**Background**

A courier company brings restaurant meals to homes and offices over the last kilometre or two. It needs a sidewalk delivery robot: a small unmanned vehicle with a lidded, insulated bay that drives at walking pace among pedestrians, watched by a remote operator. The customer takes the meal out of the bay. The company also sells advertising on the robot. It will build about 20 a year.

**Goals**

- Carry 15 kg in an insulated bay of at least 30 litres, with its loading edge no higher than 650 mm.
- Drive at 6 km/h and work for five hours on one charge.
- Turn round on a footway 1.2 m wide.
- Fully loaded, climb and hold a 15% ramp, and stop on it from full speed within 1 m, even when power is lost. A dead robot must still be pushable by hand.
- Open and shut the lid without help, within 6 s each way. Locked, the lid resists a 300 N pull at its front edge. It opens with a key when there is no power.
- Press a hand at the lid's front edge with no more than 30 N.
- Show an A3 poster on each side and offer A5 leaflets on top.
- Let the operator see to all four sides and speak to people nearby. Carry a flag at least 1.3 m above the ground.

**Constraints**

- No more than 800 mm long and 750 mm wide.
- At least 60 mm of ground clearance between the wheels.
- Empty mass no more than 46 kg, so that two people can lift it.
- Outdoor use in rain and spray, IP54, from -10 to 40 °C, standing in the sun.
- Tyres, brakes and battery can be changed in the depot with hand tools.

Processes and suppliers are open.

## Design

## What the ramp and the footway ask

My mass budget is 36 kg empty, but adding up pieces and bought units gives about 43 kg. I therefore size for 58 kg loaded, or 569 N.

- **Ramp:** 569 × 0.148 = 84 N along the slope.
- **Speed:** 6 km/h on 250 mm tyres is 127 rpm.
- **Turning on the spot:** the tyres scrub sideways. With friction at 0.8, 0.8 × 569 N × 0.19 m = 86 N m. At half the 590 mm track that takes 293 N, or 9.2 N m per wheel.

## Main choices

| Question | Taken | Alternative | Why it loses |
|---|---|---|---|
| Steering | Four driven wheels, skid steered | Steered front wheels | At 25° the turning radius is 0.38/tan 25° = 0.8 m, too wide for the footway. The tyre's end also swings in 53 mm, and the gap to the skirt is 20 mm |
| Holding | Four spring-applied brakes | Two | 96 N against 84 N holds, but stops only after 7 m |
| Lid drive | Actuator that only pushes | Actuator pinned to pull too | 400 N × 0.069 m / 0.6 m = 46 N on a hand at the front edge |
| Body | Welded tube, riveted sheet | Moulded shell | Large moulds for 20 bodies a year, and hard points still to add |
| Nose | Printed nylon | Formed sheet | Bosses, camera pockets and lamp seats would all be bonded on |

## Wheels on one-sided axles

A gearless outer-rotor hub motor gives 6.7 N m rated and 15.9 N m peak. The ramp needs (84 + 11 N rolling) × 0.125 / 4 = 3.0 N m per wheel. Turning on the ramp needs about 12 N m for a short time. The peak takes 15.9/0.69 = 23 A, within the controllers' 30 A.

The axle is a cantilever, 56 mm from the tyre's middle to its block. With the robot on two wheels and a threefold shock, 3 × 285 N × 56 mm / 370 mm³ = 129 MPa in the bored 16 mm shank. Sideways scrub at the ground adds 0.8 × 285 N × 125 mm / 370 mm³ = 77 MPa. Quenched and tempered 420 stainless yields at 500 MPa or more, well above the sum of 206 MPa. The sharp step to the shank lies where the bending is greatest: it still needs a radius and a fatigue sum. A 6202 and a 6203 bearing stand one each side of the stator. A clamp plate presses on a flat and stops the axle turning.

The rim is split. Its inner ring comes off with six screws, so the tyre is changed with the motor still sealed. A foam core fills the tyre instead of air, which could throw the ring off if someone forgot to let it out first. The core is squeezed too, though far less, so the screws are loosened in turn.

Each brake gives 6 N m: 4 × 6 / 0.125 = 192 N. A hexagon on the motor cover turns its disc, and a latching hand lever frees it for pushing.

## Bay, frame and weather

The tub is 353 × 416 mm inside at its mouth, tapers by 3° and is 260 mm deep, about 35 litres. Foam boards surround it. The frame is mostly 20 × 20 × 1.5 tube. The battery lies low under the deck and slides out through a rear hatch.

With the lid open, rain must run outward. A gasket therefore dams the tub and the actuator's slot, a kerb leads drips out through the rear wall, and the floor has drains.

## A lid that can't push down

The lid weighs about 2.5 kg. Shut, it needs 2.5 × 9.81 × 0.27 + 21 N × 0.05 = 7.7 N m, or 154 N at the 50 mm lever, from a 300 N actuator. A kilogram of leaflets adds 9.81 N × 0.39 m = 3.8 N m, or another 77 N. The stroke used is 93 mm, which takes 3.7 s at 25 mm/s.

Weight and a spring close it. At 85° the weight has almost no lever, so the spring's 67 N starts the movement. The actuator's foot stands in a slot. If the lid meets a hand, the foot lifts and a switch cuts the closing stroke. At worst weight and spring make about 8.2 N m, or 14 N at the front edge.

The plastic lid plate grows against its aluminium ribs. Its farthest rivets lie 277 mm from their common centre: 277 mm × 50 K × 67 × 10⁻⁶ = 0.93 mm. Its 6 mm holes round 4 mm rivets allow 1 mm, but only with every rivet dead centre, so they must grow to 7 mm.

A spring shuts the latch claw, and a servo only pushes it open. A key lock in the rear wall pulls the same claw by cable. A 300 N pull at the lid's front edge puts 300 × 597 / 533 = 336 N on the claw, which stands nearer the hinge. The striker's foot then sees 336 × 16 / 42 mm³ = 128 MPa at its rivet hole; 304 stainless yields near 205 MPa.

## Pieces and processes for 20 a year

| Pieces | Material | Process | What it asks of the shape |
|---|---|---|---|
| Frame, lid ribs | 6063-T6 | Sawn, drilled, welded | Straight cuts; vents in closed tubes |
| Walls, floor, deck, rim | 5052-H32, 1 to 1.5 mm | Laser, riveted | Flat outlines |
| Trays, latch bracket | 5052-H32 | Laser, brake | Open bends |
| Axle blocks, forks | 6061-T6 | Milled | Flat-bar blanks |
| Hubs, covers, rim rings | 6061-T6 | Turned, drilled; hubs and covers also milled | Fitting seats cut in one chucking |
| Axles | 420 stainless | Turned, milled, ground | Bearing seats in line |
| Claw, striker | 304 stainless | Laser; striker bent | 3 mm sheet |
| Nose (four prints), wheel caps | PA12 | Sintered, painted | 3 mm nose walls, pegged joints |
| Lid skin, tub | ASA, ABS | Vacuum formed | 3° draft |
| Visor, mouth, window | Acrylic | Laser | Flat |

Motors, brakes, actuator, servo, battery, controllers, computer, router, cameras and lamps are bought.

## Power, leads and the stop circuit

A 36 V, 882 Wh pack feeds two controllers through a 70 A fuse and a contactor. The stop button cuts one 12 V rail that feeds the contactor's coil, the brakes, the lid drive and the latch. All drives stop and the brakes close, while the operator's link stays up.

Each 7 mm motor lead runs through the axle's 8.5 mm bore to a plug at its inner end. Brake leads stay inboard of everything that turns. Of the electrics, the lid carries only its sensor's magnet, so no wire crosses its hinge.

## Building it and reaching it again

The frame is welded first. Then come the equipped floor, the deck and actuator, the front and rear walls, the rim and the latch. The nose is finished on the bench and drawn onto its gasket by six screws. Tub and lid follow, then side panels and wheels, and last the battery and the flag. With tub and deck cover lifted out, fuses, controllers and four nose screws lie open.

## Against the brief

| Target | Verdict |
|---|---|
| 15 kg, 30 litres, edge at 650 mm | Met: about 35 litres, edge at 555 mm; 15 kg bend the 1 mm deck cover to 0.75 × 147 N / 130,000 mm² × 160² = 22 MPa, and it yields near 195 MPa |
| 6 km/h | Met: at 127 rpm the motor's back voltage is 13.3 × 0.69 / 1.5 × √3 = 10.6 V, of 36 V |
| Five hours | To be tested. Cells of 2 Ah would give 504 Wh / 100 W = 5.0 h, no reserve for cold or ageing. The pack's 70 cells therefore hold 3.5 Ah: 70 × 3.6 V × 3.5 Ah = 882 Wh, for a charge of at least 5 hours at 5 A. If cold and age take a fifth each, 564 Wh are left for the 500 Wh needed and the airless tyres' extra drag |
| Turn on 1.2 m | Met: the tyres' corners sweep under 0.92 m |
| 15% ramp | Met: climbing takes 3.0 of 6.7 N m per wheel, and 192 N of brake holds 84 N |
| Stop within 1 m | To be tested: 1.67² / (2 × 1.86) = 0.75 m, plus about 0.3 m for each 0.1 s that the brakes take to close, as the robot gains 0.15 m/s meanwhile. That leaves them 0.08 s. If the robot grows to 46 kg empty, 61 kg loaded, it is (192 − 89) / 61 = 1.69 m/s² and 0.83 m, which leaves the brakes under 0.06 s. If their maker can't promise that, they must be stronger |
| Pushable when dead | Met: four hand releases |
| Lid within 6 s | Met: about 4 s with the latch |
| 300 N pull | To be tested through the whole lid |
| Key without power | Met: the key frees the claw, and about 60 N at the front edge then slips the actuator's clutch |
| 30 N on a hand | Shutting, met at rest: 14 N with the tray empty, 20 N with 1 kg of leaflets. The first contact, at up to 0.3 m/s, is to be tested. Opening, missed: a hand above the edge can get (400 N × 0.069 m − 8 N m) / 0.6 m = 33 N. A clutch that slips at 350 N would make it 27 N |
| A3 and A5 | A3 missed in part: it fits the 457 × 312 mm field, but the tyres hide two arcs of its lower edge, about 16 mm high. A body 17 mm taller would clear them, with the loading edge at 572 mm: is that worth a taller nose and a refitted lid drive to the buyer? A5 met: it lies flat on 210 × 154 mm |
| See and speak | Met: cameras on four sides, two loudspeakers. There is no microphone, so the operator can't hear an answer: is that enough for the buyer? |
| Flag at 1.3 m | Met: its lower edge is at 1.325 m, its top at 1.445 m |
| 800 × 750 mm | Met: 682 × 658 mm |
| Clearance 60 mm | Met: 73 mm, under the brake plates |
| 46 kg | To be weighed: about 43 kg, over my own 36 kg budget. The gaiter comes on top, and may add no more than the 3 kg left. That would raise the loads in my sums by 3/58, or 5%, which the motors and the holding brakes have in hand; the stop gets tight |
| IP54, -10 to 40 °C | To be tested |
| Depot changes | Met: screws and plugs only |

Trade-offs, some still open:

- There is no suspension, so on uneven ground one wheel can go light. On the ramp three brakes then stop in 1.67² / (2 × 1.03) = 1.35 m, which is too far: stronger brakes or a rocking axle must be worked out.
- Skid steering wears tyres.
- The sealed nose holds the computer's 15 W, and a hot day in full sun is its hardest case. The temperature inside must be worked out before release; too high, it calls for a heat sink outside.
- The airless tyres ride harder than air and drag more; both have to be tested.
- Some board plugs of one type can be swapped, so a function test that includes the stop button must catch that, at delivery and after each repair that unplugs them. That isn't enough for the stop circuit: the plugs must be keyed.

Nor do I accept this miss: fingers aren't safe close to the hinge. The lid presses harder there: 8.2 / 0.06 = 137 N at 60 mm, and more with leaflets on top. A folding fabric gaiter between rim and lid must keep fingers out; its reach, and folds that don't hold the lid up, have to be worked out.

The model that follows still lacks the gaiter and the taller body. I hold back its release for the gaiter and the other open points above; the taller body waits for the buyer's answer.

design.py (build123d, millimetres) builds the pieces and their assembly, and ends with product, the parts list, where each made piece names the folder of its shop programs. Its other words: bodies: what moves as one, the first standing still; joins: how the copies of a body hold; joints: a tree, each at 0 in the pose drawn; stops: copies that meet at the end of a range; loops: pins that close a linkage; followers: pushed along until they touch; rolls: how it runs on the floor; springs: their two ends; cables: drawn only; order: each copy with the way it comes from, and how far; show: about six seconds of the product at work; along: threaded on before the wire is fixed; carries: the load of its use; yearly: how many are made in a year; spec: the ratings, loads, sizes and flows of such a product; drives: what moves each axis; tools: tool points with their payload. Part 1 of 5:

FILE: design.py
"""Sidewalk delivery robot: four hub motors, skid steering, a powered and latched lid over an insulated bay.

X points forward, Y left, Z up; the origin lies on the ground amid the wheels.
"""

import math
from functools import cache

from build123d import *


# Stance
WHEELBASE, TRACK = 380, 590
TYRE_D, TYRE_W = 250, 67
AXLE_Z = TYRE_D / 2
WHEEL_ANGLES = {"front right": 238, "rear right": 133, "front left": 20, "rear left": 290}  # from forward, over the top

# Welded frame of square tube
TUBE, TUBE_WALL = 20, 1.5
FRAME_REAR, FRAME_FRONT, FRAME_HALF = -266, 230, 239
BASE_Z, DECK_RAIL_Z, FRAME_TOP = 158, 256, 550
BEAM_W, BEAM_WALL, BAY_TUBE_W, VENT_D, VENT_X = 60, 4, 15, 3, -30
MID_TUBE_X, DECK_TUBE_X, BEAM_X = -30, (-30, 150), -210
MID_X = (FRAME_REAR + FRAME_FRONT) / 2
FRAME_L = FRAME_FRONT - FRAME_REAR
INNER_HALF = FRAME_HALF - TUBE
RAIL_Y = FRAME_HALF - TUBE / 2
REAR_POST_X, FRONT_POST_X = FRAME_REAR + TUBE / 2, FRAME_FRONT - TUBE / 2
POST_Z0, POST_Z1 = BASE_Z + TUBE, FRAME_TOP - TUBE
BASE_MID_Z, TOP_MID_Z = BASE_Z + TUBE / 2, FRAME_TOP - TUBE / 2

# Sheet work
SHEET, SKIN, FLOOR_T, BEND_R = 1.2, 1, 1.5, 2  # the skin is for panels that only cover
BODY_REAR, BODY_FRONT, BODY_TOP = FRAME_REAR - SHEET, FRAME_FRONT + SHEET, FRAME_TOP + SHEET
BODY_L = BODY_FRONT - BODY_REAR
WALL_Y = FRAME_HALF + SKIN
FLOOR_Z, DECK_Z = BASE_Z - FLOOR_T, DECK_RAIL_Z + TUBE
SKIRT_Z0, SKIRT_Z1 = 138, 208
SKIRT_NOTCH, SKIRT_NOTCH_Z = (-50, 28), 156  # behind each wheel, outward from its axle: the way for the brake's plate and lead
TRIM_W, TRIM_H, SILL_W, TRIM_WALL, TRIM_FOOT = 20, 7, 10, 1.2, 4
POSTER_T, POSTER_PLAY = 0.2, 0.5
TAPE_W, TAPE_T = 19, 1  # elastic bonds between unlike materials

# Blind rivets; those along the rails count from the frame's middle
RIVET_D, RIVET_HOLE = 4, 4.1
FLOOR_RIVETS, SKIRT_RIVETS = (-238, -130, 0, 130, 238), (-200, 200)
WALL_RIVETS, RIM_RIVETS, DECK_RIVETS = (-200, 0, 200), (-150, 150), (-150, 0, 150)
POST_SIDE_RIVETS, POST_END_RIVETS = (300, 440), (215, 420)
FLOOR_CROSS_RIVET, TRAY_RIVET, REAR_LOW_RIVET, RIM_REAR_RIVET = 150, 82, 120, 60
RIM_RIVET_INSET = 3.5
LID_RIB_RIVETS = (-60, 100)
CLEAR = {2.2: 2.4, 3: 3.4, 4: 4.5, 5: 5.5, 8: 9}  # clearance holes
PILOT = {2.2: 1.8, 2.9: 2.3}  # for thread-forming screws

# Hub motor, along its axis, outward from the tyre's middle
RIM_D, RIM_HALF, FLANGE_D, FLANGE_T = 165, 20, 178, 3.5  # 6.5 inch rim
RIM_WALL, SPLIT_Z, RIM_WEB, RIM_PLAY = 2.5, -4, 3, 0.2  # with the ring off, the tyre slides off the shut motor
RIM_SCREWS, RIM_PCD, SPOKE_W, SPOKE_Z = 6, 151, 9, 6
RIM_FACE = RIM_HALF + FLANGE_T
STATOR_D, STATOR_SLOTS, STACK_Z0, STACK_Z1, END_TURNS = 105, 27, -20, 10, 5
MAGNETS, MAGNET_T, MAGNET_W, AIR_GAP, IRON_D = 30, 3, 10.5, 0.5, 118
DRUM_D, DRUM_END, DRUM_ROOM_D, HUB_FLOOR, HUB_BOSS_D, HUB_BOSS_Z = 134, -27, 113, 17, 42, 31
WAIST_D, WAIST_Z = 124, -14  # the drum is thick only round the cover's screws and under the rim ring
HUB_DISC_Z, HUB_RELIEF_D, HUB_RELIEF_Z = 20, 28, 29
COVER_FLOOR, COVER_FACE, COVER_BOSS_D, COVER_END = DRUM_END, -30, 46, -48
COVER_SCREWS, COVER_PCD, COVER_THREAD = 6, 126, 8.5
COVER_LIP_D, REGISTER_PLAY, REGISTER_BORE, REGISTER_Z = 20, 0.06, 111, -22
O_RING, O_RING_ROOT, O_RING_GROOVE, O_RING_Z = (115, 1.5), 115.7, 2, -24.5  # ISO 3601 groove
OUTER_BEARING, INNER_BEARING, SEAL = (15, 35, 11), (17, 40, 12), (17, 30, 7)  # 6202, 6203, DIN 3760
STATOR_BORE, STATOR_HUB_Z0, STATOR_HUB_Z1, COLLAR_D = 20, -15, 9, 24
KEY_W, KEY_L, KEY_DEPTH, KEY_Z = 6, 14, 3.5, -3  # DIN 6885 A
CLIP_D, CLIP_T, CLIP_GROOVE = 19, 1.2, 1.3  # DIN 471, 20
SHANK_D, SHANK_END, FLAT_Z, FLAT_R = 16, -117, -76, 6.5
LEAD_D, LEAD_BORE, LEAD_EXIT_D, LEAD_EXIT_Z = 7, 8.5, 8, -21
SLIP, PRESS, RING_PLAY = 0.02, 0.02, 0.01  # the turning outer rings are pressed in with retaining compound; the standing inner rings slide on, g6
CAP_D, CAP_EDGE, CAP_TOP, CAP_T, CAP_SKIRT_Z = 167, 3, 34, 2, 14
CAP_VENT_R, CAP_VENT_D = 74, 4  # lets the room behind the cap breathe and drain
TREAD_PITCHES, TREAD_DEPTH, TREAD_GROOVE = 18, 3, 3
LEAD_IN = 0.5

# Axle clamps
BLOCK_W, BLOCK_UNDER, BLOCK_Y0, BLOCK_STEP_Y, BLOCK_CHANNEL = 48, 13, 176, 218, (14, 17)
BOLT_X, BOLT_Y, DRIVER_HOLE = 15, (186, 207), 10
BLOCK_THREAD, CLAMP_THREAD, CLAMP_W = 20, 16.5, 50
CLAMP_T, CLAMP_GAP = 10, 0.5  # its screws take 7 N m: 17 kN on the flat, which then holds 80 N m
SHANK_Z = FRAME_HALF - TRACK / 2
GLAND_X, GLAND_Y, GLAND_HOLE = 135, 112, 16.2
MOTOR_PLUG_D, MOTOR_PLUG_L, MOTOR_PLUG_TAIL, MOTOR_SOCKET_L = 14, 14, 10, 26  # the plug passes the axle's seat

BRAKE_D, BRAKE_L, BRAKE_PCD, BRAKE_THREAD = 100, 18, 90, 9
BRAKE_BORE, BRAKE_HOLE, BRAKE_LIP_GAP = INNER_BEARING[0], 4.8, 0.5  # its H7 pilot sits on the axle's ground seat, and its screws have coarse holes
BRAKE_OUTLET, BRAKE_OUTLET_H, BRAKE_LEAD_D, BRAKE_DRAIN_Y, BRAKE_DRAIN_D = 60, 2, 5, 8, 3  # the outlet is in its back, in degrees from the top
BRAKE_DISC_D, BRAKE_DISC_Z, BRAKE_HEX, BRAKE_HEX_L, BRAKE_PLAY = 80, (4, 8.5), 41, 6, 0.2
BRAKE_LEVER_R, BRAKE_LEVER_W, BRAKE_LEVER_Z = 78, 14, (3, 6)
BRAKE_PLATE_T, BRAKE_PLATE_TOP, PLATE_SCREW_X, PLATE_THREAD, COUNTERSINK_D = 5, 15, 17, 13, 11.2
BRAKE_SOCKET = (138, 146)

# Drains in the floor's three bays and in the chin
FLOOR_DRAINS, CHIN_DRAINS, DRAIN_HOLE = [(-233, 0), (-100, 0), (40, 0)], [(260, -60), (260, 60)], 8

# Nose. Rows: height, x at the middle, x at the corner, half width, and how far the crease there is blended
SEAM_Z, SEAM_GROOVE, NOSE_HALF, BUMPER_HALF, NOSE_WALL, NOSE_CORNER = 297, 0.7, 243, 246, 3, 10
FACE_ROWS = [(SEAM_Z, 355, 306, NOSE_HALF, 0), (380, 361, 320, NOSE_HALF, 60), (457, 361, 323, NOSE_HALF, 5), (476, 359, 302, NOSE_HALF, 5), (524, 360, 303, NOSE_HALF, 4), (BODY_TOP, 322, 268, NOSE_HALF, 0)]
CHIN_ROWS = [(BASE_Z, 314, 275, BUMPER_HALF, 0), (170, 324, 281, BUMPER_HALF, 6), (200, 331, 287, BUMPER_HALF, 3), (208, 342, 294, BUMPER_HALF, 3), (218, 343, 294, BUMPER_HALF, 3), (226, 341, 290, NOSE_HALF, 3), (SEAM_Z, 355, 306, NOSE_HALF, 0)]
JOINT_FLANGE, JOINT_T = 12, 3  # bonded joints of the four prints
PEG_D, PEG_PLAY, SEAM_PEGS, FACE_PEGS, CHIN_PEGS = 4, 0.5, [(245, 235.5), (344.5, 60)], [(352, 465), (330, 536)], [(280, 165.5), (345, 285)]
NOSE_GAP, NOSE_GASKET_W = 2, 8  # the nose stands on its bosses, and squeezes its gasket by a third
NOSE_BACK = BODY_FRONT + NOSE_GAP
NOSE_SCREW_Y, NOSE_SCREWS, CHIN_SCREW, NOSE_HOLE = 206, (320, 510), (246, 150), 9  # each screw has 2 of play all round, and takes 1 N m
NOSE_BOSS_D, NOSE_BOSS_L, NOSE_PILOT, NOSE_PILOT_D, LEDGE_W, NOSE_WASHER_T = 16, 14, (-62, 515), 6, 40, 2
WELL_HALF, WELL_X, WELL_Z, WELL_FALL, WELL_HOLE = 49, 309, 432, 3, 50  # the latch's own drained room
HOSE, HOSE_BORE, HOSE_D, SPIGOT_D, SPIGOT_BORE, SPIGOT_L = (301, 32), 8, 11, 8.4, 4, 12
CHEEK_RIB = [(NOSE_BACK, 222, 0), (NOSE_BACK, 286, 0), (241, 286, 4), (247, 232, 14), (274, 222, 0)]
VISOR_X, VISOR_T, GOGGLE_RIM = 367, 3, 7
GOGGLE_FLARE = [(VISOR_X, 0), (342, 3), (317, 18)]  # x, and how far the goggles' ends have spread there
VISOR_HALF = [(0, 384, 10), (42, 318, 22), (152, 308, 40), (188, 352, 50), (186, 434, 8)]  # y, z, corner radius
EYE_Y, EYE_Z, EYE_D, EYE_RING, EYE_GAP = 94, 378, 98, 11, 16
PUPIL_D, PUPIL_BARS, PUPIL_BAR = 42, 7, 3.6
EYE_BOARD_X, EYE_SCREW_Y, BOARD_T = 347, 58, 1.6
WINDOW_X, WINDOW_Z, WINDOW_W, WINDOW_H, WINDOW_T = 353, 498, 100, 34, 2
LENS_HOLE, MIC_HOLE, MIC_Y, CAMERA_X, CAMERA_PITCH = 15, 6, 32, 336, 28
MOUTH_X, MOUTH_Z, MOUTH_LEAN, MOUTH_T = 348, 256, 10, 2
MOUTH = [(-56, 15, 5), (-24, -17, 30), (24, -17, 30), (56, 15, 5)]
TONGUE_W, TONGUE_H, TONGUE_DROP = 38, 15, 3
SIDE_CAMERA, SIDE_CAMERA_W, SIDE_CAMERA_DEPTH, SIDE_CAMERA_PITCH, SIDE_BARREL = (274, 501), 33, 4, 25, 20
GRILLE, GRILLE_SLOTS, GRILLE_PITCH, GRILLE_L, GRILLE_W = (279, 406), 7, 10.5, 54, 4
SPEAKER_D, SPEAKER_Y = 50, 236
SOCKET, SOCKET_D = (268, 338), 22
KEY_SWITCH, KEY_SWITCH_D = (268, SEAM_Z), 16
LAMP_L, LAMP_H, LAMP_DEEP, LAMP_Z, LAMP_SCREW = 84, 27, 16, 187, 30
LAMPS = [(341, 0, 0), (306, -196, -18), (306, 196, 18)]  # middle of the front face, and its turn
PERCH, PERCH_Z = [(318, -135, 0), (358, -102, 3), (358, -52, 3), (318, -52, 0)], (178, 208)
RANGER, RANGER_SIZE = (350, -82), (16, 34, 14)
WHIP, WHIP_D, WHIP_TOP, WHIP_BOSS_D, WHIP_BOSS_Z = (312, -130), 6, 1450, 26, 548
FERRULE_D, FERRULE_H, FERRULE_BORE, WHIP_STUD = 12, 20, 35, 12
WHIP_SHANK, WHIP_PLAY, WHIP_WEBS = 40, 0.2, (-55, 30)  # the base stands in a deep socket, which two webs tie to the brow; its stud only keeps it in
WHIP_SEAT_Z = WHIP_BOSS_Z - WHIP_SHANK
RIDGES = [(0, (358, 18), (349, 4), 547), (WHIP[1], (340, 18), (322, 9), WHIP_BOSS_Z)]  # on the brow: y, reach and half width at the foot and at the top, height

# Lid
LID_REAR, LID_FRONT, LID_CORNER_X, LID_HALF = -296, 326, 268, 253
LID_Z0, LID_CORNER, LID_EDGE, LID_WALL, LID_NOTCH_R, DRAFT = 554.5, 30, 22, 2.4, 19, 3
LID_GAP, RIB_H, RIB_HALF, RIB_FRONT = 8, 35, 200, 285
LID_PLATE_HOLE = 6  # at its rivets, so that the plastic plate can grow and shrink on the aluminium ribs
PLATE_Z = BODY_TOP + LID_GAP
RIB_Z = PLATE_Z + SHEET
LID_TOP = RIB_Z + RIB_H + TAPE_T + LID_WALL
HINGE_Y, HINGE_L, HINGE_LEAF, HINGE_PITCH, HINGE_PIN = 140, 60, 24, 40, 4
HINGE_X, HINGE_Z = BODY_REAR - LID_GAP / 2, BODY_TOP + LID_GAP / 2
LID_OPEN, LID_RELIEF = 85, 20  # its rear edge is cut away right through both corners, and keeps a finger's room from the rear wall and the trims
LEAFLET_X0, LEAFLET_X1, LEAFLET_HALF, LEAFLET_H, LEAFLET_RAKE, LEAFLET_SCOOP = 10, 226, 80, 64, 38, 24

# Lid drive. The actuator only pushes: weight and a spring shut the lid, and keep the actuator's foot down in the slot of its fork.
# When the lid lands on its buffers, or meets a hand at any angle, the foot lifts and lets go of a switch, which cuts the closing stroke before the slot ends.
# Shut, the actuator still has 6 of stroke in hand, so the latch doesn't hang on its length. Opening, it stops at its own end switch
FORK_W, FORK_BASE, FORK_CHEEK, FORK_SLOT, FORK_ROOT, FORK_THROAT = 24, 6, 12, 14.4, 5.5, 10
FORK_X, FORK_RISE, FORK_PLAY, FORK_FOOT, FORK_HOLES = -210, 22, 6, (-25, 25), (-19, 19)
LID_FORK_X, LID_FORK_RISE, LID_FORK_FOOT, LID_FORK_HOLES = -219, 49, (-13, 41), (17, 35)
KERB, KERB_H, KERB_WALL, SPOUT_D, SPOUT_Z = (-241, -175, -38, 52), 8, 2, 9, 2  # catches what drips through the actuator's slot
PIN_D, PIN_HOLE = 6, 6.1
ACTUATOR_RET, ACTUATOR_STROKE, ACTUATOR_ROD, ACTUATOR_TUBE, ACTUATOR_MOTOR, ACTUATOR_LUG = 205, 100, 12, 22, 28, 14
ACTUATOR_OFFSET, ACTUATOR_BOX = 30, (14, 40)
FOOT_PIN_Z, LID_PIN_Z = DECK_Z + SHEET + FORK_RISE, PLATE_Z - LID_FORK_RISE
LID_SPRING_D, LID_SPRING_WIRE, LID_SPRING_FREE, LID_SPRING_RATE = 12, 1.6, 190, 0.5
PIN_SPACER_L, HOOK_ROOM, FORK_PIN_D, FORK_PIN_NECK, FORK_PIN_L, FORK_PIN_Z = 12, 2, 5, 3.2, 30, 6
LID_SPRING_Y = -FORK_W / 2 - PIN_SPACER_L - HOOK_ROOM / 2
SWITCH_SIZE, SWITCH_BELOW, SWITCH_PITCH, SWITCH_HINGE, SWITCH_TIP, SWITCH_POST_T = (19.8, 10.2, 6.4), 2.9, 9.5, (-8.6, 7.6), (17.5, 10.5), 8  # hinge and tip count from its holes
SWITCH_Y, SWITCH_Z = 38, FORK_RISE + ACTUATOR_BOX[0] - SWITCH_TIP[1]  # over the deck; the gearbox holds the lever 1.5 past its switching point

# Latch. A spring shuts the claw; the servo's pin pushes its tail to open it, and so does the cable of the key lock in the rear wall
LATCH_X, LATCH_Z, CLAW_R, CLAW_T, CLAW_TAIL, CLAW_EDGE, CLAW_OPEN, LATCH_OPEN = 262, 500, 30, 3, 33, 4, 30, 45
PIVOT_D, PIVOT_L, PIVOT_THREAD, PIVOT_Y, BUSH_D, BUSH_L, WASHER_T = 8, 6, 11, -2.7, 10, 5.5, 1.6
LATCH_PIN_D, LATCH_PIN_NECK, CLAW_PIN, STOP_PIN, SPRING_SPAN, SPRING_Y = 3, 2, (-1, -16), (5.5, -20.5), 30, 6.5  # pins from the pivot
LATCH_SHEET, LATCH_BEND, LATCH_PLAY = 3, 3, 2.5  # the beak catches as soon as the lid's seal touches
WEB_Y = PIVOT_Y - WASHER_T
SERVO_L, SERVO_W, SERVO_AXIS, SERVO_HOLES, SERVO_HORN_Z, SERVO_EAR = 40.4, 20, 10.1, (49.5, 10), 16.6, 2.5
SERVO_Y, SERVO_Z, HORN_R, HORN_LEAN, DRIVE_PIN = WEB_Y - LATCH_SHEET - SERVO_EAR, 453.5, 20, 19, (5, 6)
LATCH_RIVETS, BRACKET_RIVET, LATCH_POST_L, STRIKER_RIVETS, STRIKER_W, STRIKER_SLOT = (14, 38), (26, 450), 90, (246, 234), 32, (250, 267, 19)
CABLE_STOP, RELEASE_LOCK, RELEASE_LOCK_L, RELEASE_Y = (8, LATCH_Z + CLAW_PIN[1]), (-200, LATCH_Z + CLAW_PIN[1]), 36, -215
SERVO_GROMMET, SERVO_GROMMET_HOLE = (SERVO_Y - 20, SERVO_Z), 8
BUFFER, BUFFER_L = (170, 225.5), 40
LID_SENSOR = (262, 80)

# Bay. With the tub and the deck cover lifted out, the floor's units, the fuses and the nose screws lie open
TUB_X0, TUB_X1, TUB_HALF, TUB_FLANGE, TUB_WALL, TUB_CORNER, TUB_EDGE, TUB_LIP = -156, 201, 210, 10, 1.8, 30, 14, 3
FOAM_T, FLOOR_FOAM_T, SEAL_W, SEAL_T, SEAL_REAR = 12, 15, 9, 10, -246
FOAM_Z = DECK_Z + SHEET
TUB_Z, TUB_FLOOR_Z, TUB_PLAY = BODY_TOP + 2, FOAM_Z + SKIN + FLOOR_FOAM_T, 2  # the tub stands on its floor, and its flange squeezes a gasket by a third
GRIP_L, GRIP_H, GRIP_DEEP, GRIP_WALL, GRIP_DROP = 80, 30, 20, 2.5, 12
DECK_WINDOW_X, DECK_WINDOW_HALF, DECK_SCREW_Y, RIVET_NUT_HOLE = TUB_X0 + 8, 204, 170, 6
FOAM_TAB, FOAM_HOLE = 80, 15
ACTUATOR_SLOT, SLOT_DAM = (-234, -176, -35, 19), 6

# Electrics
BATTERY_L, BATTERY_W, BATTERY_H = 270, 135, 75
TRAY_Z, TRAY_SIDE = BASE_Z + TUBE, 25
DOCK_X, DOCK_Z, DOCK_SCREW = BODY_REAR + BATTERY_L + SHEET, 221, (12, 196)
HATCH_W, HATCH_H, HATCH_T, HATCH_SCREW, GASKET_T, HATCH_GAP, SPACER_D = 190, 104, 3, (85, 26), 3, 2, 8
PAD_L, PAD_T = 60, 2.5
HATCH_Z = TRAY_Z + SHEET + BATTERY_H / 2
FOOT_T = 3
FLOOR_UNITS = {  # middle, and the studs about it
    "Motor controller": ([(55, 172), (55, -172)], [(x, y) for x in (-56, 56) for y in (-28, 28)]),
    "Converter 12 V": ([(-85, -165)], [(0, -36), (0, 36)]),
    "Converter 5 V": ([(-85, 165)], [(0, -36), (0, 36)]),
    "Fuse holder": ([(65, -45)], [(0, -22), (0, 22)]),
    "Charge fuse": ([(37, -85)], [(0, -22), (0, 22)]),
    "Contactor": ([(125, -10)], [(0, -28), (0, 28)]),
    "Minus bar": ([(65, 45)], [(0, -28), (0, 28)]),
}
BODY_BOARD, BODY_BOARD_SIZE, BODY_BOARD_HOLES = (0, 360), (140, 110), (130, 100)
BODY_PLUGS = {  # on the board, from its middle
    "supply": (-48, -46), "actuator": (-28, -46), "stop": (-9, -46), "coil": (4, -46), "rear lamps": (17, -46), "middle lamp": (30, -46), "drives": (46, -46),
    "right eye": (-48, 46), "servo": (-32, 46), "lid sensor": (-14, 46), "ranger": (6, 46), "computer": (27, 46), "left eye": (48, 46),
    "router": (-61, 22), "right lamp": (-61, -18), "mouth": (61, 22), "left lamp": (61, -18), "right brake": (15, -21), "left brake": (28, -21), "foot switch": (-61, -4),
}
EYE_PLUG = (42, 0)
COMPUTER, COMPUTER_SIZE, COMPUTER_HOLES = (145, 400), (80, 100), (58, 86)
SINK_Y, SINK_H, SINK_THREAD = 6, 26, 8
FAN_W, FAN_T, FAN_PITCH, FAN_BORE, FAN_HUB, FAN_BLADES, FAN_STRUT = 40, 10, 32, 37.4, 21, 7, 2  # blows into the computer's heat sink, and stirs the nose's air along its walls
GUARD_T, GUARD_BAR, GUARD_RINGS = 1, 1, (12, 26)
ROUTER, ROUTER_SIZE, ROUTER_HOLES = (-145, 400), (74, 83), (84, 70)
ANTENNA, ANTENNA_H = (268, ROUTER[0]), 12  # under the nose's roof, looking up
STANDOFF_H, STANDOFF_D, CLINCH_HOLE, STUD_D = 8, 4.2, 5.4, 3
CONTACT_Y, CONTACT_D = 8, 6
GROMMETS, GROMMET_HOLE, GROMMET_BORE = [(-90, 222), (0, 222), (90, 222)], 40, 32
STOP_BUTTON, REAR_CAMERA, REAR_LAMPS = (-110, 480), (80, 490), [(-175, 330), (175, 330)]
PANEL_D, PANEL_PLAY = 22, 0.3

CUT = Mode.SUBTRACT
ON = (Align.CENTER, Align.CENTER, Align.MIN)


# Features that many pieces share

def block(x0, x1, y0, y1, z0, z1, mode=Mode.ADD):
    with Locations(((x0 + x1) / 2, (y0 + y1) / 2, (z0 + z1) / 2)):
        Box(abs(x1 - x0), abs(y1 - y0), abs(z1 - z0), mode=mode)


def rod(start, end, d, mode=Mode.ADD):
    way = Vector(end) - Vector(start)
    with Locations(Plane(origin=start, z_dir=way)):
        Cylinder(d / 2, way.length, align=ON, mode=mode)


def disc(d, z0, z1, mode=Mode.ADD):
    with Locations((0, 0, (z0 + z1) / 2)):
        Cylinder(d / 2, abs(z1 - z0), mode=mode)


def patch(x0, x1, y0, y1, radius=0, mode=Mode.ADD):
    with Locations(((x0 + x1) / 2, (y0 + y1) / 2)):
        if radius:
            RectangleRounded(x1 - x0, y1 - y0, radius, mode=mode)
        else:
            Rectangle(x1 - x0, y1 - y0, mode=mode)


def holes(places, d):
    with Locations(*places):
        Circle(d / 2, mode=CUT)


def rounded(corners):
    """A polygon through (x, y, corner radius)."""
    with BuildSketch() as outline:
        Polygon(*[c[:2] for c in corners], align=None)
        for x, y, radius in corners:
            if radius:
                fillet(outline.vertices().sort_by_distance((x, y, 0))[0], radius)
    return outline.sketch


def turned(profile):
    """A body of revolution about Z through (diameter, z)."""
    with BuildPart() as body:
        with BuildSketch(Plane.XZ):
            Polygon(*[(d / 2, z) for d, z in profile], align=None)
        revolve(axis=Axis.Z)
    return body.part


def ring(bore, outside, z0, z1):
    return turned([(bore, z0), (outside, z0), (outside, z1), (bore, z1)])


def plate(outline, thickness):
    with BuildPart() as sheet:
        extrude(outline, amount=thickness, dir=(0, 0, 1))
    return sheet.part


def folded(base, flaps, thickness=SHEET, radius=BEND_R):
    """Sheet metal: a base and its flaps (start, end, angle, outline). A flap leaves to the right of start to end; its outline has x back from end, y outward from the bend."""
    with BuildPart() as sheet:
        extrude(base, amount=thickness, dir=(0, 0, 1))
        for start, end, angle, outline in flaps:
            along = Vector(start) - Vector(end)
            root = Plane(origin=end, x_dir=along, z_dir=(0, 0, 1))
            axis = Axis(Vector(end) + Vector(0, 0, thickness + radius), along)
            edge = Face(Wire.make_polygon([root.from_local_coords(p) for p in ((0, 0, 0), (along.length, 0, 0), (along.length, 0, thickness), (0, 0, thickness))]))
            revolve(edge, axis, angle)
            add(plate(outline, thickness).moved(root.location).rotate(axis, angle))
    return sheet.part


def grid(middle, pitch):
    return [(middle[0] + i * pitch[0] / 2, middle[1] + j * pitch[1] / 2) for i in (-1, 1) for j in (-1, 1)]


def both(y):
    return (-y, y)


# Frame. Each tube lies along X about its middle: length, width, height, and its holes (x, offset, axis, diameter); "-Z" is through that wall only.
# Welds are dressed flush where a sheet lies on them, and the outer sheets are bedded in adhesive sealant.
# The rivets' holes are drilled after welding, through the holes of the sheet that is clamped on

POST_MID = (POST_Z0 + POST_Z1) / 2
VENT = [(VENT_X, 0, "-Z", VENT_D)]
POST_HOLES = VENT + [(z - POST_MID, 0, "Y", RIVET_HOLE) for z in POST_SIDE_RIVETS] + [(z - POST_MID, 0, "Z", RIVET_HOLE) for z in POST_END_RIVETS]
HINGE_RIVETS = [y + s * HINGE_PITCH / 2 for y in both(HINGE_Y) for s in (-1, 1)]
CROSS_L = 2 * INNER_HALF
RIB_REAR = FRAME_REAR + TUBE
RIB_MID = (RIB_REAR + RIB_FRONT) / 2
FORK_RIVETS, LID_FORK_RIVETS = [FORK_X + x for x in FORK_HOLES], [LID_FORK_X + x for x in LID_FORK_HOLES]
TUBES = {
    "base_rail": (FRAME_L, TUBE, TUBE, [(x, 0, "Z", RIVET_HOLE) for x in FLOOR_RIVETS] + [(x, 0, "Y", RIVET_HOLE) for x in SKIRT_RIVETS]),
    "top_rail": (FRAME_L, TUBE, TUBE, [(x, RIM_RIVET_INSET, "Z", RIVET_HOLE) for x in RIM_RIVETS] + [(x, 0, "Y", RIVET_HOLE) for x in WALL_RIVETS]),
    "deck_rail": (FRAME_L - 2 * TUBE, TUBE, TUBE, VENT + [(x, 0, "Z", RIVET_HOLE) for x in DECK_RIVETS]),
    "rear_post": (POST_Z1 - POST_Z0, TUBE, TUBE, POST_HOLES),
    "front_post": (POST_Z1 - POST_Z0, TUBE, TUBE, POST_HOLES),
    "latch_post": (LATCH_POST_L, TUBE, TUBE, [(BRACKET_RIVET[1] - POST_Z1 + LATCH_POST_L / 2, 0, "Z", RIVET_HOLE)]),
    "base_tube": (CROSS_L, TUBE, TUBE, VENT + [(y, 0, "Z", RIVET_HOLE) for y in both(FLOOR_CROSS_RIVET) + both(TRAY_RIVET)] + [(y, 0, "Y", RIVET_HOLE) for y in both(REAR_LOW_RIVET)]),
    "deck_tube": (CROSS_L, TUBE, TUBE, VENT + [(y, 0, "-Z", RIVET_NUT_HOLE) for y in both(DECK_SCREW_Y)]),
    "actuator_beam": (CROSS_L, BEAM_W, TUBE, [(0, BEAM_X - x, "Z", RIVET_HOLE) for x in FORK_RIVETS] + [(y, BEAM_X + WHEELBASE / 2 + BOLT_X, "Z", DRIVER_HOLE) for side in BOLT_Y for y in both(side)]),
    "hinge_tube": (CROSS_L, TUBE, TUBE, VENT + [(y, 0, "Y", RIVET_HOLE) for y in HINGE_RIVETS] + [(y, 0, "Z", RIVET_HOLE) for y in both(RIM_REAR_RIVET)]),
    "latch_tube": (CROSS_L, TUBE, TUBE, VENT + [(y, 0, "Y", RIVET_HOLE) for y in LATCH_RIVETS]),
    "bay_tube": (CROSS_L, BAY_TUBE_W, TUBE, VENT),
    "lid_spine": (RIB_FRONT - RIB_REAR, TUBE, RIB_H, [(x - RIB_MID, 0, "Z", RIVET_HOLE) for x in (*LID_FORK_RIVETS, *LID_RIB_RIVETS, *STRIKER_RIVETS)]),
    "lid_rib": (2 * RIB_HALF, TUBE, RIB_H, [(y, 0, "Z", RIVET_HOLE) for y in HINGE_RIVETS]),
}
BEAM_HOLES = [(y, x) for side in BOLT_Y for y in both(side) for x in both(BOLT_X)]


def tube(name):
    length, width, height, drilled = TUBES[name]
    with BuildPart() as piece:
        with BuildSketch(Plane.YZ):
            Rectangle(width, height)
            Rectangle(width - 2 * TUBE_WALL, height - 2 * TUBE_WALL, mode=CUT)
        extrude(amount=length / 2, both=True)
        for x, offset, axis, d in drilled:
            if axis == "Y":
                rod((x, -width, offset), (x, width, offset), d, CUT)
            else:
                rod((x, offset, -height), (x, offset, height if axis == "Z" else 0), d, CUT)
    return piece.part


def make_base_rail():
    return tube("base_rail")


def make_top_rail():
    return tube("top_rail")


def make_deck_rail():
    return tube("deck_rail")


def make_rear_post():
    return tube("rear_post")


def make_front_post():
    return tube("front_post")


def make_latch_post():  # hangs from the latch tube, and holds the bracket's lower end
    return tube("latch_post")


def make_base_tube():
    return tube("base_tube")


def make_deck_tube():
    return tube("deck_tube")


def make_actuator_beam():
    return tube("actuator_beam")


def make_hinge_tube():
    return tube("hinge_tube")


def make_latch_tube():
    return tube("latch_tube")


def make_bay_tube():  # carries the rim behind the tub
    return tube("bay_tube")


def make_lid_spine():
    return tube("lid_spine")


def make_lid_rib():
    return tube("lid_rib")


def make_axle_beam():
    with BuildPart() as beam:
        with BuildSketch(Plane.YZ):
            patch(-BEAM_W / 2, BEAM_W / 2, 0, TUBE)
            patch(BEAM_WALL - BEAM_W / 2, BEAM_W / 2 - BEAM_WALL, BEAM_WALL, TUBE, mode=CUT)
        extrude(amount=INNER_HALF, both=True)
        with Locations(*BEAM_HOLES):
            Hole(CLEAR[8] / 2)
    return beam.part


# Floor, walls and deck

AXLE_BOLTS = [(axle + x, y) for axle in both(WHEELBASE / 2) for y, x in BEAM_HOLES]
GLANDS = grid((0, 0), (2 * GLAND_X, 2 * GLAND_Y))
FLOOR_RIVET_PLACES = [(MID_X + x, y) for x in FLOOR_RIVETS for y in both(RAIL_Y)] + [(x, y) for x in (REAR_POST_X, MID_TUBE_X) for y in both(FLOOR_CROSS_RIVET)]
FLOOR_STUDS = [(x + i, y + j) for places, studs in FLOOR_UNITS.values() for x, y in places for i, j in studs]
DECK_SCREWS = [(x, y) for x in DECK_TUBE_X for y in both(DECK_SCREW_Y)]
WALL_RIVET_PLACES = [(MID_X + x, TOP_MID_Z) for x in WALL_RIVETS] + [(x, z) for x in (REAR_POST_X, FRONT_POST_X) for z in POST_SIDE_RIVETS]
SKIRT_RIVET_PLACES = [(MID_X + x, BASE_MID_Z) for x in SKIRT_RIVETS]
END_RIVET_PLACES = [(y, z) for y in both(RAIL_Y) for z in POST_END_RIVETS]
REAR_RIVET_PLACES = END_RIVET_PLACES + [(y, BASE_MID_Z) for y in both(REAR_LOW_RIVET)]
DECK_RIVET_PLACES = [(MID_X + x, y) for x in DECK_RIVETS for y in both(RAIL_Y)]
RIM_RIVET_PLACES = [(MID_X + x, y) for x in RIM_RIVETS for y in both(RAIL_Y - RIM_RIVET_INSET)] + [(REAR_POST_X, y) for y in both(RIM_REAR_RIVET)]
TRAY_RIVET_PLACES = [(x, y) for x in (REAR_POST_X, MID_TUBE_X) for y in both(TRAY_RIVET)]
NOSE_SCREW_PLACES = [(y, z) for y in both(NOSE_SCREW_Y) for z in NOSE_SCREWS]
CHIN_SCREW_PLACES = [(CHIN_SCREW[0], y) for y in both(CHIN_SCREW[1])]
BRAKE_SOCKETS = [(x, y) for x in (BRAKE_SOCKET[0], -BRAKE_SOCKET[0]) for y in both(BRAKE_SOCKET[1])]
PANEL_PLACES = [STOP_BUTTON, REAR_CAMERA, *REAR_LAMPS, RELEASE_LOCK]
DECK_REAR = FRAME_REAR + TUBE + 4
HATCH_SCREWS = grid((0, HATCH_Z), (2 * HATCH_SCREW[0], 2 * HATCH_SCREW[1]))
STANDOFFS = grid(BODY_BOARD, BODY_BOARD_HOLES) + grid(COMPUTER, COMPUTER_HOLES) + grid(ROUTER, ROUTER_HOLES)


def make_floor():
    with BuildPart() as floor:
        with BuildSketch():
            patch(FRAME_REAR, BODY_FRONT, -FRAME_HALF, FRAME_HALF, 1)
            for x, y in CHIN_SCREW_PLACES:  # ledges for the nose
                patch(FRONT_POST_X, x + 12, y - LEDGE_W / 2, y + LEDGE_W / 2, 6)
            holes(CHIN_SCREW_PLACES, NOSE_HOLE)
            holes(FLOOR_DRAINS, DRAIN_HOLE)
            holes(FLOOR_RIVET_PLACES, RIVET_HOLE)
            holes(AXLE_BOLTS, CLEAR[8])
            holes(GLANDS + BRAKE_SOCKETS, GLAND_HOLE)
            holes(FLOOR_STUDS, 4)  # for flush studs, which let no water in
        extrude(amount=FLOOR_T)
    return floor.part


def make_deck():
    with BuildPart() as deck:
        with BuildSketch():
            patch(DECK_REAR, FRAME_FRONT - TUBE - 4, 1 - FRAME_HALF, FRAME_HALF - 1, 3)
            for x0, x1 in ((DECK_WINDOW_X, DECK_TUBE_X[0] - TUBE / 2), (DECK_TUBE_X[0] + TUBE / 2, DECK_TUBE_X[1] - TUBE / 2)):
                patch(x0, x1, *both(DECK_WINDOW_HALF), 8, CUT)
            holes(DECK_RIVET_PLACES + [(x, 0) for x in FORK_RIVETS], RIVET_HOLE)
            holes(DECK_SCREWS, DRIVER_HOLE)  # round the rivet nuts' heads
        extrude(amount=SHEET)
    return deck.part


def bay_floor(hole):
    with BuildSketch() as outline:
        patch(TUB_X0, TUB_X1, *both(TUB_HALF), TUB_CORNER)
        holes(DECK_SCREWS, hole)
    return outline.sketch


def make_deck_cover():  # comes out through the rim
    return plate(bay_floor(CLEAR[4]), SKIN)


def rim_openings():
    patch(TUB_X0 - TUB_PLAY, TUB_X1 + TUB_PLAY, *both(TUB_HALF + TUB_PLAY), TUB_CORNER + TUB_PLAY, CUT)
    patch(*ACTUATOR_SLOT, 3, CUT)


def make_rim():
    with BuildPart() as rim:
        with BuildSketch():
            patch(BODY_REAR, BODY_FRONT, -WALL_Y, WALL_Y, 2)
            rim_openings()
            holes(RIM_RIVET_PLACES, RIVET_HOLE)
        extrude(amount=SHEET)
    return rim.part


def make_tub_gasket():  # a dam round both of the rim's openings, so that rain runs off outward
    with BuildSketch() as outline:
        patch(TUB_X0 - TUB_FLANGE, TUB_X1 + TUB_FLANGE, *both(TUB_HALF + TUB_FLANGE), TUB_CORNER + TUB_FLANGE)
        patch(SEAL_REAR + SEAL_W, TUB_X0, ACTUATOR_SLOT[2] - SLOT_DAM, ACTUATOR_SLOT[3] + SLOT_DAM, 5)
        rim_openings()
    return plate(outline.sketch, GASKET_T)


SWITCH_SCREWS = [SWITCH_Y + y for y in both(SWITCH_PITCH / 2)]


def make_drip_kerb():  # bonded on the deck; its spout leaves through the rear wall, and its post carries the foot switch
    x0, x1, y0, y1 = KERB
    post = FORK_X + SWITCH_SIZE[2] / 2
    with BuildPart() as kerb:
        with BuildSketch():
            patch(x0 - 2 * KERB_WALL, x1 + KERB_WALL, y0 - KERB_WALL, y1 + KERB_WALL, 5)
            patch(*KERB, 3, CUT)
        extrude(amount=KERB_H)
        rod((DECK_REAR, 0, SPOUT_Z), (BODY_REAR - 8, 0, SPOUT_Z), SPOUT_D)
        rod((x0, 0, SPOUT_Z), (BODY_REAR - 8, 0, SPOUT_Z), SPOUT_D - 2 * KERB_WALL, CUT)
        block(post, post + SWITCH_POST_T, SWITCH_Y - SWITCH_PITCH, y1 + KERB_WALL, 0, SWITCH_Z + SWITCH_PITCH / 2)
        for y in SWITCH_SCREWS:
            rod((post, y, SWITCH_Z), (post + SWITCH_POST_T, y, SWITCH_Z), PILOT[2.2], CUT)
    return kerb.part


def make_side_wall():
    with BuildPart() as wall:
        with BuildSketch():
            patch(BODY_REAR, BODY_FRONT, FLOOR_Z, FRAME_TOP, 1)
            holes(WALL_RIVET_PLACES + SKIRT_RIVET_PLACES, RIVET_HOLE)
        extrude(amount=SKIN)
    return wall.part


def make_skirt():
    with BuildPart() as skirt:
        with BuildSketch():
            add(rounded([(BODY_REAR, SKIRT_Z0, 8), (BODY_FRONT, SKIRT_Z0, 8), (BODY_FRONT, SKIRT_Z1, 1), (BODY_REAR, SKIRT_Z1, 1)]))
            for end in (-1, 1):
                patch(*sorted(end * (WHEELBASE / 2 + x) for x in SKIRT_NOTCH), AXLE_Z, SKIRT_NOTCH_Z, 4, CUT)
            holes(SKIRT_RIVET_PLACES, RIVET_HOLE)
        extrude(amount=SKIN)
    return skirt.part


def make_front_wall():  # carries the boards behind the nose
    with BuildPart() as wall:
        with BuildSketch():
            patch(-FRAME_HALF, FRAME_HALF, BASE_Z, FRAME_TOP, 1)
            holes(END_RIVET_PLACES + [(y, TOP_MID_Z) for y in LATCH_RIVETS] + [BRACKET_RIVET], RIVET_HOLE)
            holes(NOSE_SCREW_PLACES + [CABLE_STOP], NOSE_HOLE)
            with Locations(NOSE_PILOT):
                SlotOverall(NOSE_PILOT_D + 4, NOSE_PILOT_D + PEG_PLAY, rotation=90, mode=CUT)
            holes([SERVO_GROMMET], SERVO_GROMMET_HOLE)
            holes(GROMMETS, GROMMET_HOLE)
            holes(STANDOFFS, STANDOFF_D)
        extrude(amount=SHEET)
    return wall.part


def make_nose_gasket():  # runs round the front wall's edge, and dips under the latch's well
    dip = WELL_HALF + (NOSE_WALL - NOSE_GASKET_W) / 2, WELL_Z + (NOSE_GASKET_W - NOSE_WALL) / 2
    with BuildSketch() as outline:
        patch(-FRAME_HALF, FRAME_HALF, BASE_Z, FRAME_TOP)
        patch(*both(dip[0]), dip[1], PLATE_Z, mode=CUT)
        offset(amount=-NOSE_GASKET_W, mode=CUT)
        holes(END_RIVET_PLACES, 10)
    return plate(outline.sketch, GASKET_T)


def make_rear_wall():
    with BuildPart() as wall:
        with BuildSketch():
            patch(-FRAME_HALF, FRAME_HALF, FLOOR_Z, FRAME_TOP, 1)
            patch(*both(BATTERY_W / 2 + 4), TRAY_Z - 1, TRAY_Z + BATTERY_H + 5, 3, CUT)
            holes(REAR_RIVET_PLACES + [(y, TOP_MID_Z) for y in HINGE_RIVETS], RIVET_HOLE)
            holes(HATCH_SCREWS, CLINCH_HOLE)
            holes([(0, FOAM_Z + SPOUT_Z)], SPOUT_D + 1)  # closed round the spout with sealant
            holes(PANEL_PLACES, PANEL_D + PANEL_PLAY)  # IEC 60947-5-1
        extrude(amount=SHEET)
    return wall.part


def hatch_outline(hole):
    with BuildSketch() as outline:
        RectangleRounded(HATCH_W, HATCH_H, 8)
        holes(grid((0, 0), (2 * HATCH_SCREW[0], 2 * HATCH_SCREW[1])), hole)
    return outline.sketch


def make_battery_hatch():
    return plate(hatch_outline(CLEAR[4]), HATCH_T)


def make_hatch_gasket():  # seals the hatch and presses the battery on its stop; the spacers in it leave a third of squeeze
    with BuildSketch() as outline:
        add(hatch_outline(SPACER_D))
        RectangleRounded(BATTERY_W - TUBE, BATTERY_H - TUBE, 6, mode=CUT)
    return plate(outline.sketch, GASKET_T)


def battery_tray_sheet():
    half, stop = BATTERY_W / 2 + 1 - BEND_R, BODY_REAR + BATTERY_L - BEND_R
    x0, x1 = FRAME_REAR + TUBE + 6, MID_TUBE_X - TUBE / 2 - 6
    with BuildSketch() as base:
        patch(FRAME_REAR, stop, -half, half)
        for x in (REAR_POST_X, MID_TUBE_X):
            patch(x - TUBE / 2, x + TUBE / 2, *both(TRAY_RIVET + 9))
        holes(TRAY_RIVET_PLACES, RIVET_HOLE)
    side = rounded([(0, 0, 0), (x1 - x0, 0, 0), (x1 - x0, TRAY_SIDE, 6), (0, TRAY_SIDE, 6)])
    with BuildSketch() as end:
        add(rounded([(0, 0, 0), (2 * half, 0, 0), (2 * half, TRAY_SIDE, 6), (0, TRAY_SIDE, 6)]))
        holes([(half + y, DOCK_SCREW[1] - TRAY_Z - SHEET - BEND_R) for y in both(DOCK_SCREW[0])], STUD_D)
    return base.sketch, [((x0, -half), (x1, -half), 90, side), ((x1, half), (x0, half), 90, side), ((stop, -half), (stop, half), 90, end.sketch)]


def make_battery_tray():
    return folded(*battery_tray_sheet())


# Poster frames

POSTER_H = BODY_TOP - SKIRT_Z1
TRIMS = {  # length, width, mitre at the start, mitre at the end
    "top_trim": (BODY_L, TRIM_W, 45, 45),
    "right_hand_trim": (POSTER_H, TRIM_W, 0, 45),
    "left_hand_trim": (POSTER_H, TRIM_W, 45, 0),
    "sill_trim": (BODY_L - 2 * TRIM_W, SILL_W, 0, 0),
}


def trim_section(width):
    """Across from the outer edge, and up from the wall: a foot, a roof over the rivets, a lip on the wall."""
    roof, lip = TRIM_H - TRIM_WALL, width - TRIM_WALL
    return [(0, 0), (TRIM_FOOT, 0), (TRIM_FOOT, TRIM_WALL), (TRIM_WALL, TRIM_WALL), (TRIM_WALL, roof), (lip, roof - 1), (lip, 0), (width, 0), (width, TRIM_H - 1.6), (width - 0.6, TRIM_H - 1), (0.6, TRIM_H), (0, TRIM_H - 0.6)]


def trim(name):
    length, width, start, end = TRIMS[name]
    with BuildPart() as piece:
        with BuildSketch(Plane.YZ):
            Polygon(*trim_section(width), align=None)
        extrude(amount=length, dir=(1, 0, 0))
        if start:
            split(bisect_by=Plane(origin=(0, 0, 0), z_dir=(1, -1, 0)))
        if end:
            split(bisect_by=Plane(origin=(length, 0, 0), z_dir=(-1, -1, 0)))
    return piece.part


def make_top_trim():
    return trim("top_trim")


def make_right_hand_trim():
    return trim("right_hand_trim")


def make_left_hand_trim():
    return trim("left_hand_trim")


def make_sill_trim():
    return trim("sill_trim")


def make_poster():  # self-adhesive film inside the trims; it is peeled off for the next one
    inset = TRIM_W + POSTER_PLAY
    with BuildPart() as poster:
        with BuildSketch():
            patch(BODY_REAR + inset, BODY_FRONT - inset, SKIRT_Z1 + SILL_W + POSTER_PLAY, BODY_TOP - inset, 1)
        extrude(amount=POSTER_T)
    return poster.part


# Hub motors

GROOVE_D = RIM_D - 2 * RIM_WALL
WEB_Z, RING_WEB_Z = SPLIT_Z + RIM_WEB, SPLIT_Z - RIM_WEB

HUB_OUTSIDE = [(DRUM_D - 2 * LEAD_IN, DRUM_END), (DRUM_D, DRUM_END + LEAD_IN), (DRUM_D, SPLIT_Z), (RIM_D - 2 * LEAD_IN, SPLIT_Z), (RIM_D, SPLIT_Z + LEAD_IN), (RIM_D, RIM_HALF), (FLANGE_D - 2, RIM_HALF), (FLANGE_D, RIM_HALF + 1)]
HUB_FACE = [(HUB_BOSS_D - 4, HUB_BOSS_Z), (HUB_BOSS_D, HUB_BOSS_Z - 2), (HUB_BOSS_D, RIM_FACE), (FLANGE_D - 2, RIM_FACE), (FLANGE_D, RIM_FACE - 1)]
HUB_BORE = [(IRON_D + 2 * LEAD_IN, DRUM_END), (IRON_D, DRUM_END + 2 * LEAD_IN), (IRON_D, STACK_Z1), (DRUM_ROOM_D, STACK_Z1), (DRUM_ROOM_D, HUB_FLOOR), (OUTER_BEARING[1] + 2 * LEAD_IN, HUB_FLOOR), (OUTER_BEARING[1] - PRESS, HUB_FLOOR + LEAD_IN),
            (OUTER_BEARING[1] - PRESS, HUB_FLOOR + OUTER_BEARING[2]), (HUB_RELIEF_D, HUB_FLOOR + OUTER_BEARING[2]), (HUB_RELIEF_D, HUB_RELIEF_Z)]
RING_OUTSIDE = [(RIM_D - 2 * LEAD_IN, SPLIT_Z), (RIM_D, SPLIT_Z - LEAD_IN), (RIM_D, -RIM_HALF), (FLANGE_D - 2, -RIM_HALF), (FLANGE_D, -RIM_HALF - 1)]
RING_BACK = [(FLANGE_D - 2, -RIM_FACE), (FLANGE_D, 1 - RIM_FACE)]
RING_HOLLOW = [(GROOVE_D + 2 * LEAD_IN, -RIM_FACE), (GROOVE_D, LEAD_IN - RIM_FACE), (GROOVE_D, RING_WEB_Z), (DRUM_D + RIM_PLAY, RING_WEB_Z)]
RING_BORE = [(DRUM_D + RIM_PLAY + 2 * LEAD_IN, SPLIT_Z), (DRUM_D + RIM_PLAY, SPLIT_Z - LEAD_IN)]
BEARING_SEAT_Z = COVER_FLOOR - INNER_BEARING[2]
SEAL_SEAT_Z = BEARING_SEAT_Z - SEAL[2] - LEAD_IN
REGISTER_D, O_RING_SEAT = IRON_D - REGISTER_PLAY, (O_RING_Z - O_RING_GROOVE / 2, O_RING_Z + O_RING_GROOVE / 2)
COVER_OUTSIDE = [(REGISTER_D - 2 * LEAD_IN, REGISTER_Z), (REGISTER_D, REGISTER_Z - LEAD_IN), (REGISTER_D, COVER_FLOOR), (DRUM_D, COVER_FLOOR)]
COVER_BACK = [(BRAKE_HEX - 2, COVER_END), (COVER_BOSS_D, COVER_END + 2), (COVER_BOSS_D, COVER_FACE - 1.5), (COVER_BOSS_D + 6, COVER_FACE), (DRUM_D - 2 * LEAD_IN, COVER_FACE), (DRUM_D, COVER_FACE + LEAD_IN)]
COVER_BORE = [(REGISTER_BORE, REGISTER_Z), (REGISTER_BORE, COVER_FLOOR), (INNER_BEARING[1] + 2 * LEAD_IN, COVER_FLOOR), (INNER_BEARING[1] - PRESS, COVER_FLOOR - LEAD_IN),
              (INNER_BEARING[1] - PRESS, BEARING_SEAT_Z), (SEAL[1] + 2 * LEAD_IN, BEARING_SEAT_Z), (SEAL[1], BEARING_SEAT_Z - LEAD_IN), (SEAL[1], SEAL_SEAT_Z), (COVER_LIP_D, SEAL_SEAT_Z), (COVER_LIP_D, COVER_END)]
AXLE_END = HUB_FLOOR + OUTER_BEARING[2] - LEAD_IN
AXLE_PLAY = 0.2
AXLE_OUTER = [(OUTER_BEARING[0] - 2 * LEAD_IN, AXLE_END), (OUTER_BEARING[0] - RING_PLAY, AXLE_END - LEAD_IN), (OUTER_BEARING[0] - RING_PLAY, HUB_FLOOR - AXLE_PLAY), (STATOR_BORE - SLIP - 2 * LEAD_IN, HUB_FLOOR - AXLE_PLAY), (STATOR_BORE - SLIP, HUB_FLOOR - AXLE_PLAY - LEAD_IN), (STATOR_BORE - SLIP, STATOR_HUB_Z0), (COLLAR_D, STATOR_HUB_Z0)]
AXLE_INNER = [(SHANK_D - SLIP - 2 * LEAD_IN, SHANK_END), (SHANK_D - SLIP, SHANK_END + LEAD_IN), (SHANK_D - SLIP, SHANK_Z), (INNER_BEARING[0] - LEAD_IN, SHANK_Z), (INNER_BEARING[0] - RING_PLAY, SHANK_Z + 1), (INNER_BEARING[0] - RING_PLAY, COVER_FLOOR), (COLLAR_D - 2, COVER_FLOOR), (COLLAR_D, COVER_FLOOR + 1)]
LEAD_BORE_Z = LEAD_EXIT_Z + LEAD_EXIT_D / 2 + 1


def bolt_circle(d, count):
    return [(d / 2 * math.cos(a), d / 2 * math.sin(a)) for a in (2 * math.pi * (k + 0.5) / count for k in range(count))]


COVER_SCREW_PLACES, RIM_SCREW_PLACES = bolt_circle(COVER_PCD, COVER_SCREWS), bolt_circle(RIM_PCD, RIM_SCREWS)
POCKET_R, POCKET_W = (GROOVE_D + WAIST_D) / 4, (GROOVE_D - WAIST_D) / 2
POCKET_ANGLE = round(180 / RIM_SCREWS - math.degrees(math.asin((POCKET_W + SPOKE_W) / 2 / POCKET_R)))  # each way from its middle


def hub_pocket():
    """Between two spokes, about +X."""
    with BuildSketch() as pocket:
        SlotArc(Edge.make_circle(POCKET_R, start_angle=-POCKET_ANGLE, end_angle=POCKET_ANGLE), POCKET_W)
    return pocket.sketch


def make_hub():  # drum for the magnet ring, with the outer part of the rim on a web and six spokes
    with BuildPart() as hub:
        add(turned([(0, HUB_BOSS_Z), *HUB_FACE, *HUB_OUTSIDE[::-1], *HUB_BORE, (0, HUB_RELIEF_Z)]))
        add([ring(WAIST_D, GROOVE_D, SPOKE_Z, RIM_FACE), ring(HUB_BOSS_D, GROOVE_D, HUB_DISC_Z, RIM_FACE), ring(WAIST_D, RIM_D, WAIST_Z, RING_WEB_Z)], mode=CUT)
        with BuildSketch(Plane.XY.offset(WEB_Z)):
            with PolarLocations(0, RIM_SCREWS):
                add(hub_pocket())
        extrude(amount=SPOKE_Z - WEB_Z, mode=CUT)
        with Locations(*RIM_SCREW_PLACES):
            disc(4, SPLIT_Z, SPOKE_Z, CUT)  # tapped M4
        with Locations(*COVER_SCREW_PLACES):
            disc(4, DRUM_END, DRUM_END + COVER_THREAD, CUT)  # tapped M4
            disc(3.3, DRUM_END, DRUM_END + COVER_THREAD + 2, CUT)
    return hub.part


def make_rim_ring():  # the inner part of the rim; it butts on the hub, so that the tyre's core has an unbroken bed
    with BuildPart() as rim_ring:
        add(turned([*RING_OUTSIDE, *RING_BACK[::-1], *RING_HOLLOW, *RING_BORE[::-1]]))
        with Locations(*RIM_SCREW_PLACES):
            disc(CLEAR[4], RING_WEB_Z, SPLIT_Z, CUT)
    return rim_ring.part


def brake_hexagon(play=0.0):
    with BuildSketch() as outline:
        RegularPolygon((BRAKE_HEX + play) / 2, 6, major_radius=False)
    return outline.sketch


def make_motor_cover():  # carries the inner bearing and both seals; the hexagon on its boss turns the brake's disc
    with BuildPart() as cover:
        add(turned([*COVER_BACK, *COVER_OUTSIDE[::-1], *COVER_BORE]))
        add(ring(O_RING_ROOT, DRUM_D, *O_RING_SEAT), mode=CUT)
        with Locations(*COVER_SCREW_PLACES):
            disc(CLEAR[4], COVER_FACE, COVER_FLOOR, CUT)
        with BuildSketch(Plane.XY.offset(COVER_END)):
            Circle(COVER_BOSS_D)
            add(brake_hexagon(), mode=CUT)
        extrude(amount=BRAKE_HEX_L, mode=CUT)
    return cover.part


def make_axle():  # the keyway looks to +X, the flat to -X
    with BuildPart() as axle:
        add(turned([(0, AXLE_END), *AXLE_OUTER, *AXLE_INNER[::-1], (0, SHANK_END)]))
        add(ring(CLIP_D, COLLAR_D, STATOR_HUB_Z1, STATOR_HUB_Z1 + CLIP_GROOVE), mode=CUT)
        add(turned([(0, SHANK_END), (LEAD_BORE, SHANK_END), (LEAD_BORE, LEAD_BORE_Z), (0, LEAD_BORE_Z + LEAD_BORE / 2 / math.tan(math.radians(70)))]), mode=CUT)
        rod((0, 0, LEAD_EXIT_Z), (COLLAR_D, 0, LEAD_EXIT_Z), LEAD_EXIT_D, CUT)
        block(-SHANK_D, -FLAT_R, -SHANK_D, SHANK_D, SHANK_END, FLAT_Z, CUT)
        with BuildSketch(Plane.YZ.offset(STATOR_BORE / 2 - KEY_DEPTH)):
            with Locations((0, KEY_Z)):
                SlotOverall(KEY_L, KEY_W, rotation=90)
        extrude(amount=KEY_W, mode=CUT)
    return axle.part


def make_key():
    with BuildPart() as key:
        with BuildSketch():
            SlotOverall(KEY_L, KEY_W)
        extrude(amount=KEY_W)
        chamfer(key.faces().sort_by(Axis.Z)[0].edges() + key.faces().sort_by(Axis.Z)[-1].edges(), 0.3)
    return key.part


def make_circlip():
    with BuildPart() as clip:
        with BuildSketch():
            with Locations((0.5, 0)):
                Circle(CLIP_D / 2 + 2.1)
            patch(-CLIP_D / 2 - 4, -CLIP_D / 4, -5.8, 5.8, 1.5)
            Circle(CLIP_D / 2, mode=CUT)
            patch(-CLIP_D, 0, -1.8, 1.8, mode=CUT)
            holes([(-CLIP_D / 2 - 1.6, y) for y in both(3.8)], 2)
        extrude(amount=CLIP_T)
    return clip.part


def make_stator():  # laminations on their three-spoked carrier
    yoke, tooth, shoe = 36, 4.6, 2.5
    with BuildPart() as stator:
        with BuildSketch(Plane.XY.offset(STACK_Z0)):
            Circle(STATOR_D / 2)
            Circle(STATOR_D / 2 - shoe, mode=CUT)
            with PolarLocations(STATOR_D / 2, STATOR_SLOTS, start_angle=180 / STATOR_SLOTS):
                Rectangle(4 * shoe, 2.2, mode=CUT)
            with PolarLocations((yoke + STATOR_D / 2 - shoe) / 2, STATOR_SLOTS):
                Rectangle(STATOR_D / 2 - shoe - yoke + 2, tooth)
            Circle(yoke)
            Circle(yoke - 5, mode=CUT)
        extrude(amount=STACK_Z1 - STACK_Z0)
        disc(STATOR_BORE + 12, STATOR_HUB_Z0, STATOR_HUB_Z1)
        with Locations((0, 0, (STACK_Z0 + STACK_Z1) / 2)):
            with PolarLocations(23, 3, start_angle=60):
                Box(20, 9, 8)
        disc(STATOR_BORE, STACK_Z0, STACK_Z1, CUT)
        block(0, STATOR_BORE / 2 + 2.8, *both(KEY_W / 2), STACK_Z0, STACK_Z1, CUT)
    return stator.part
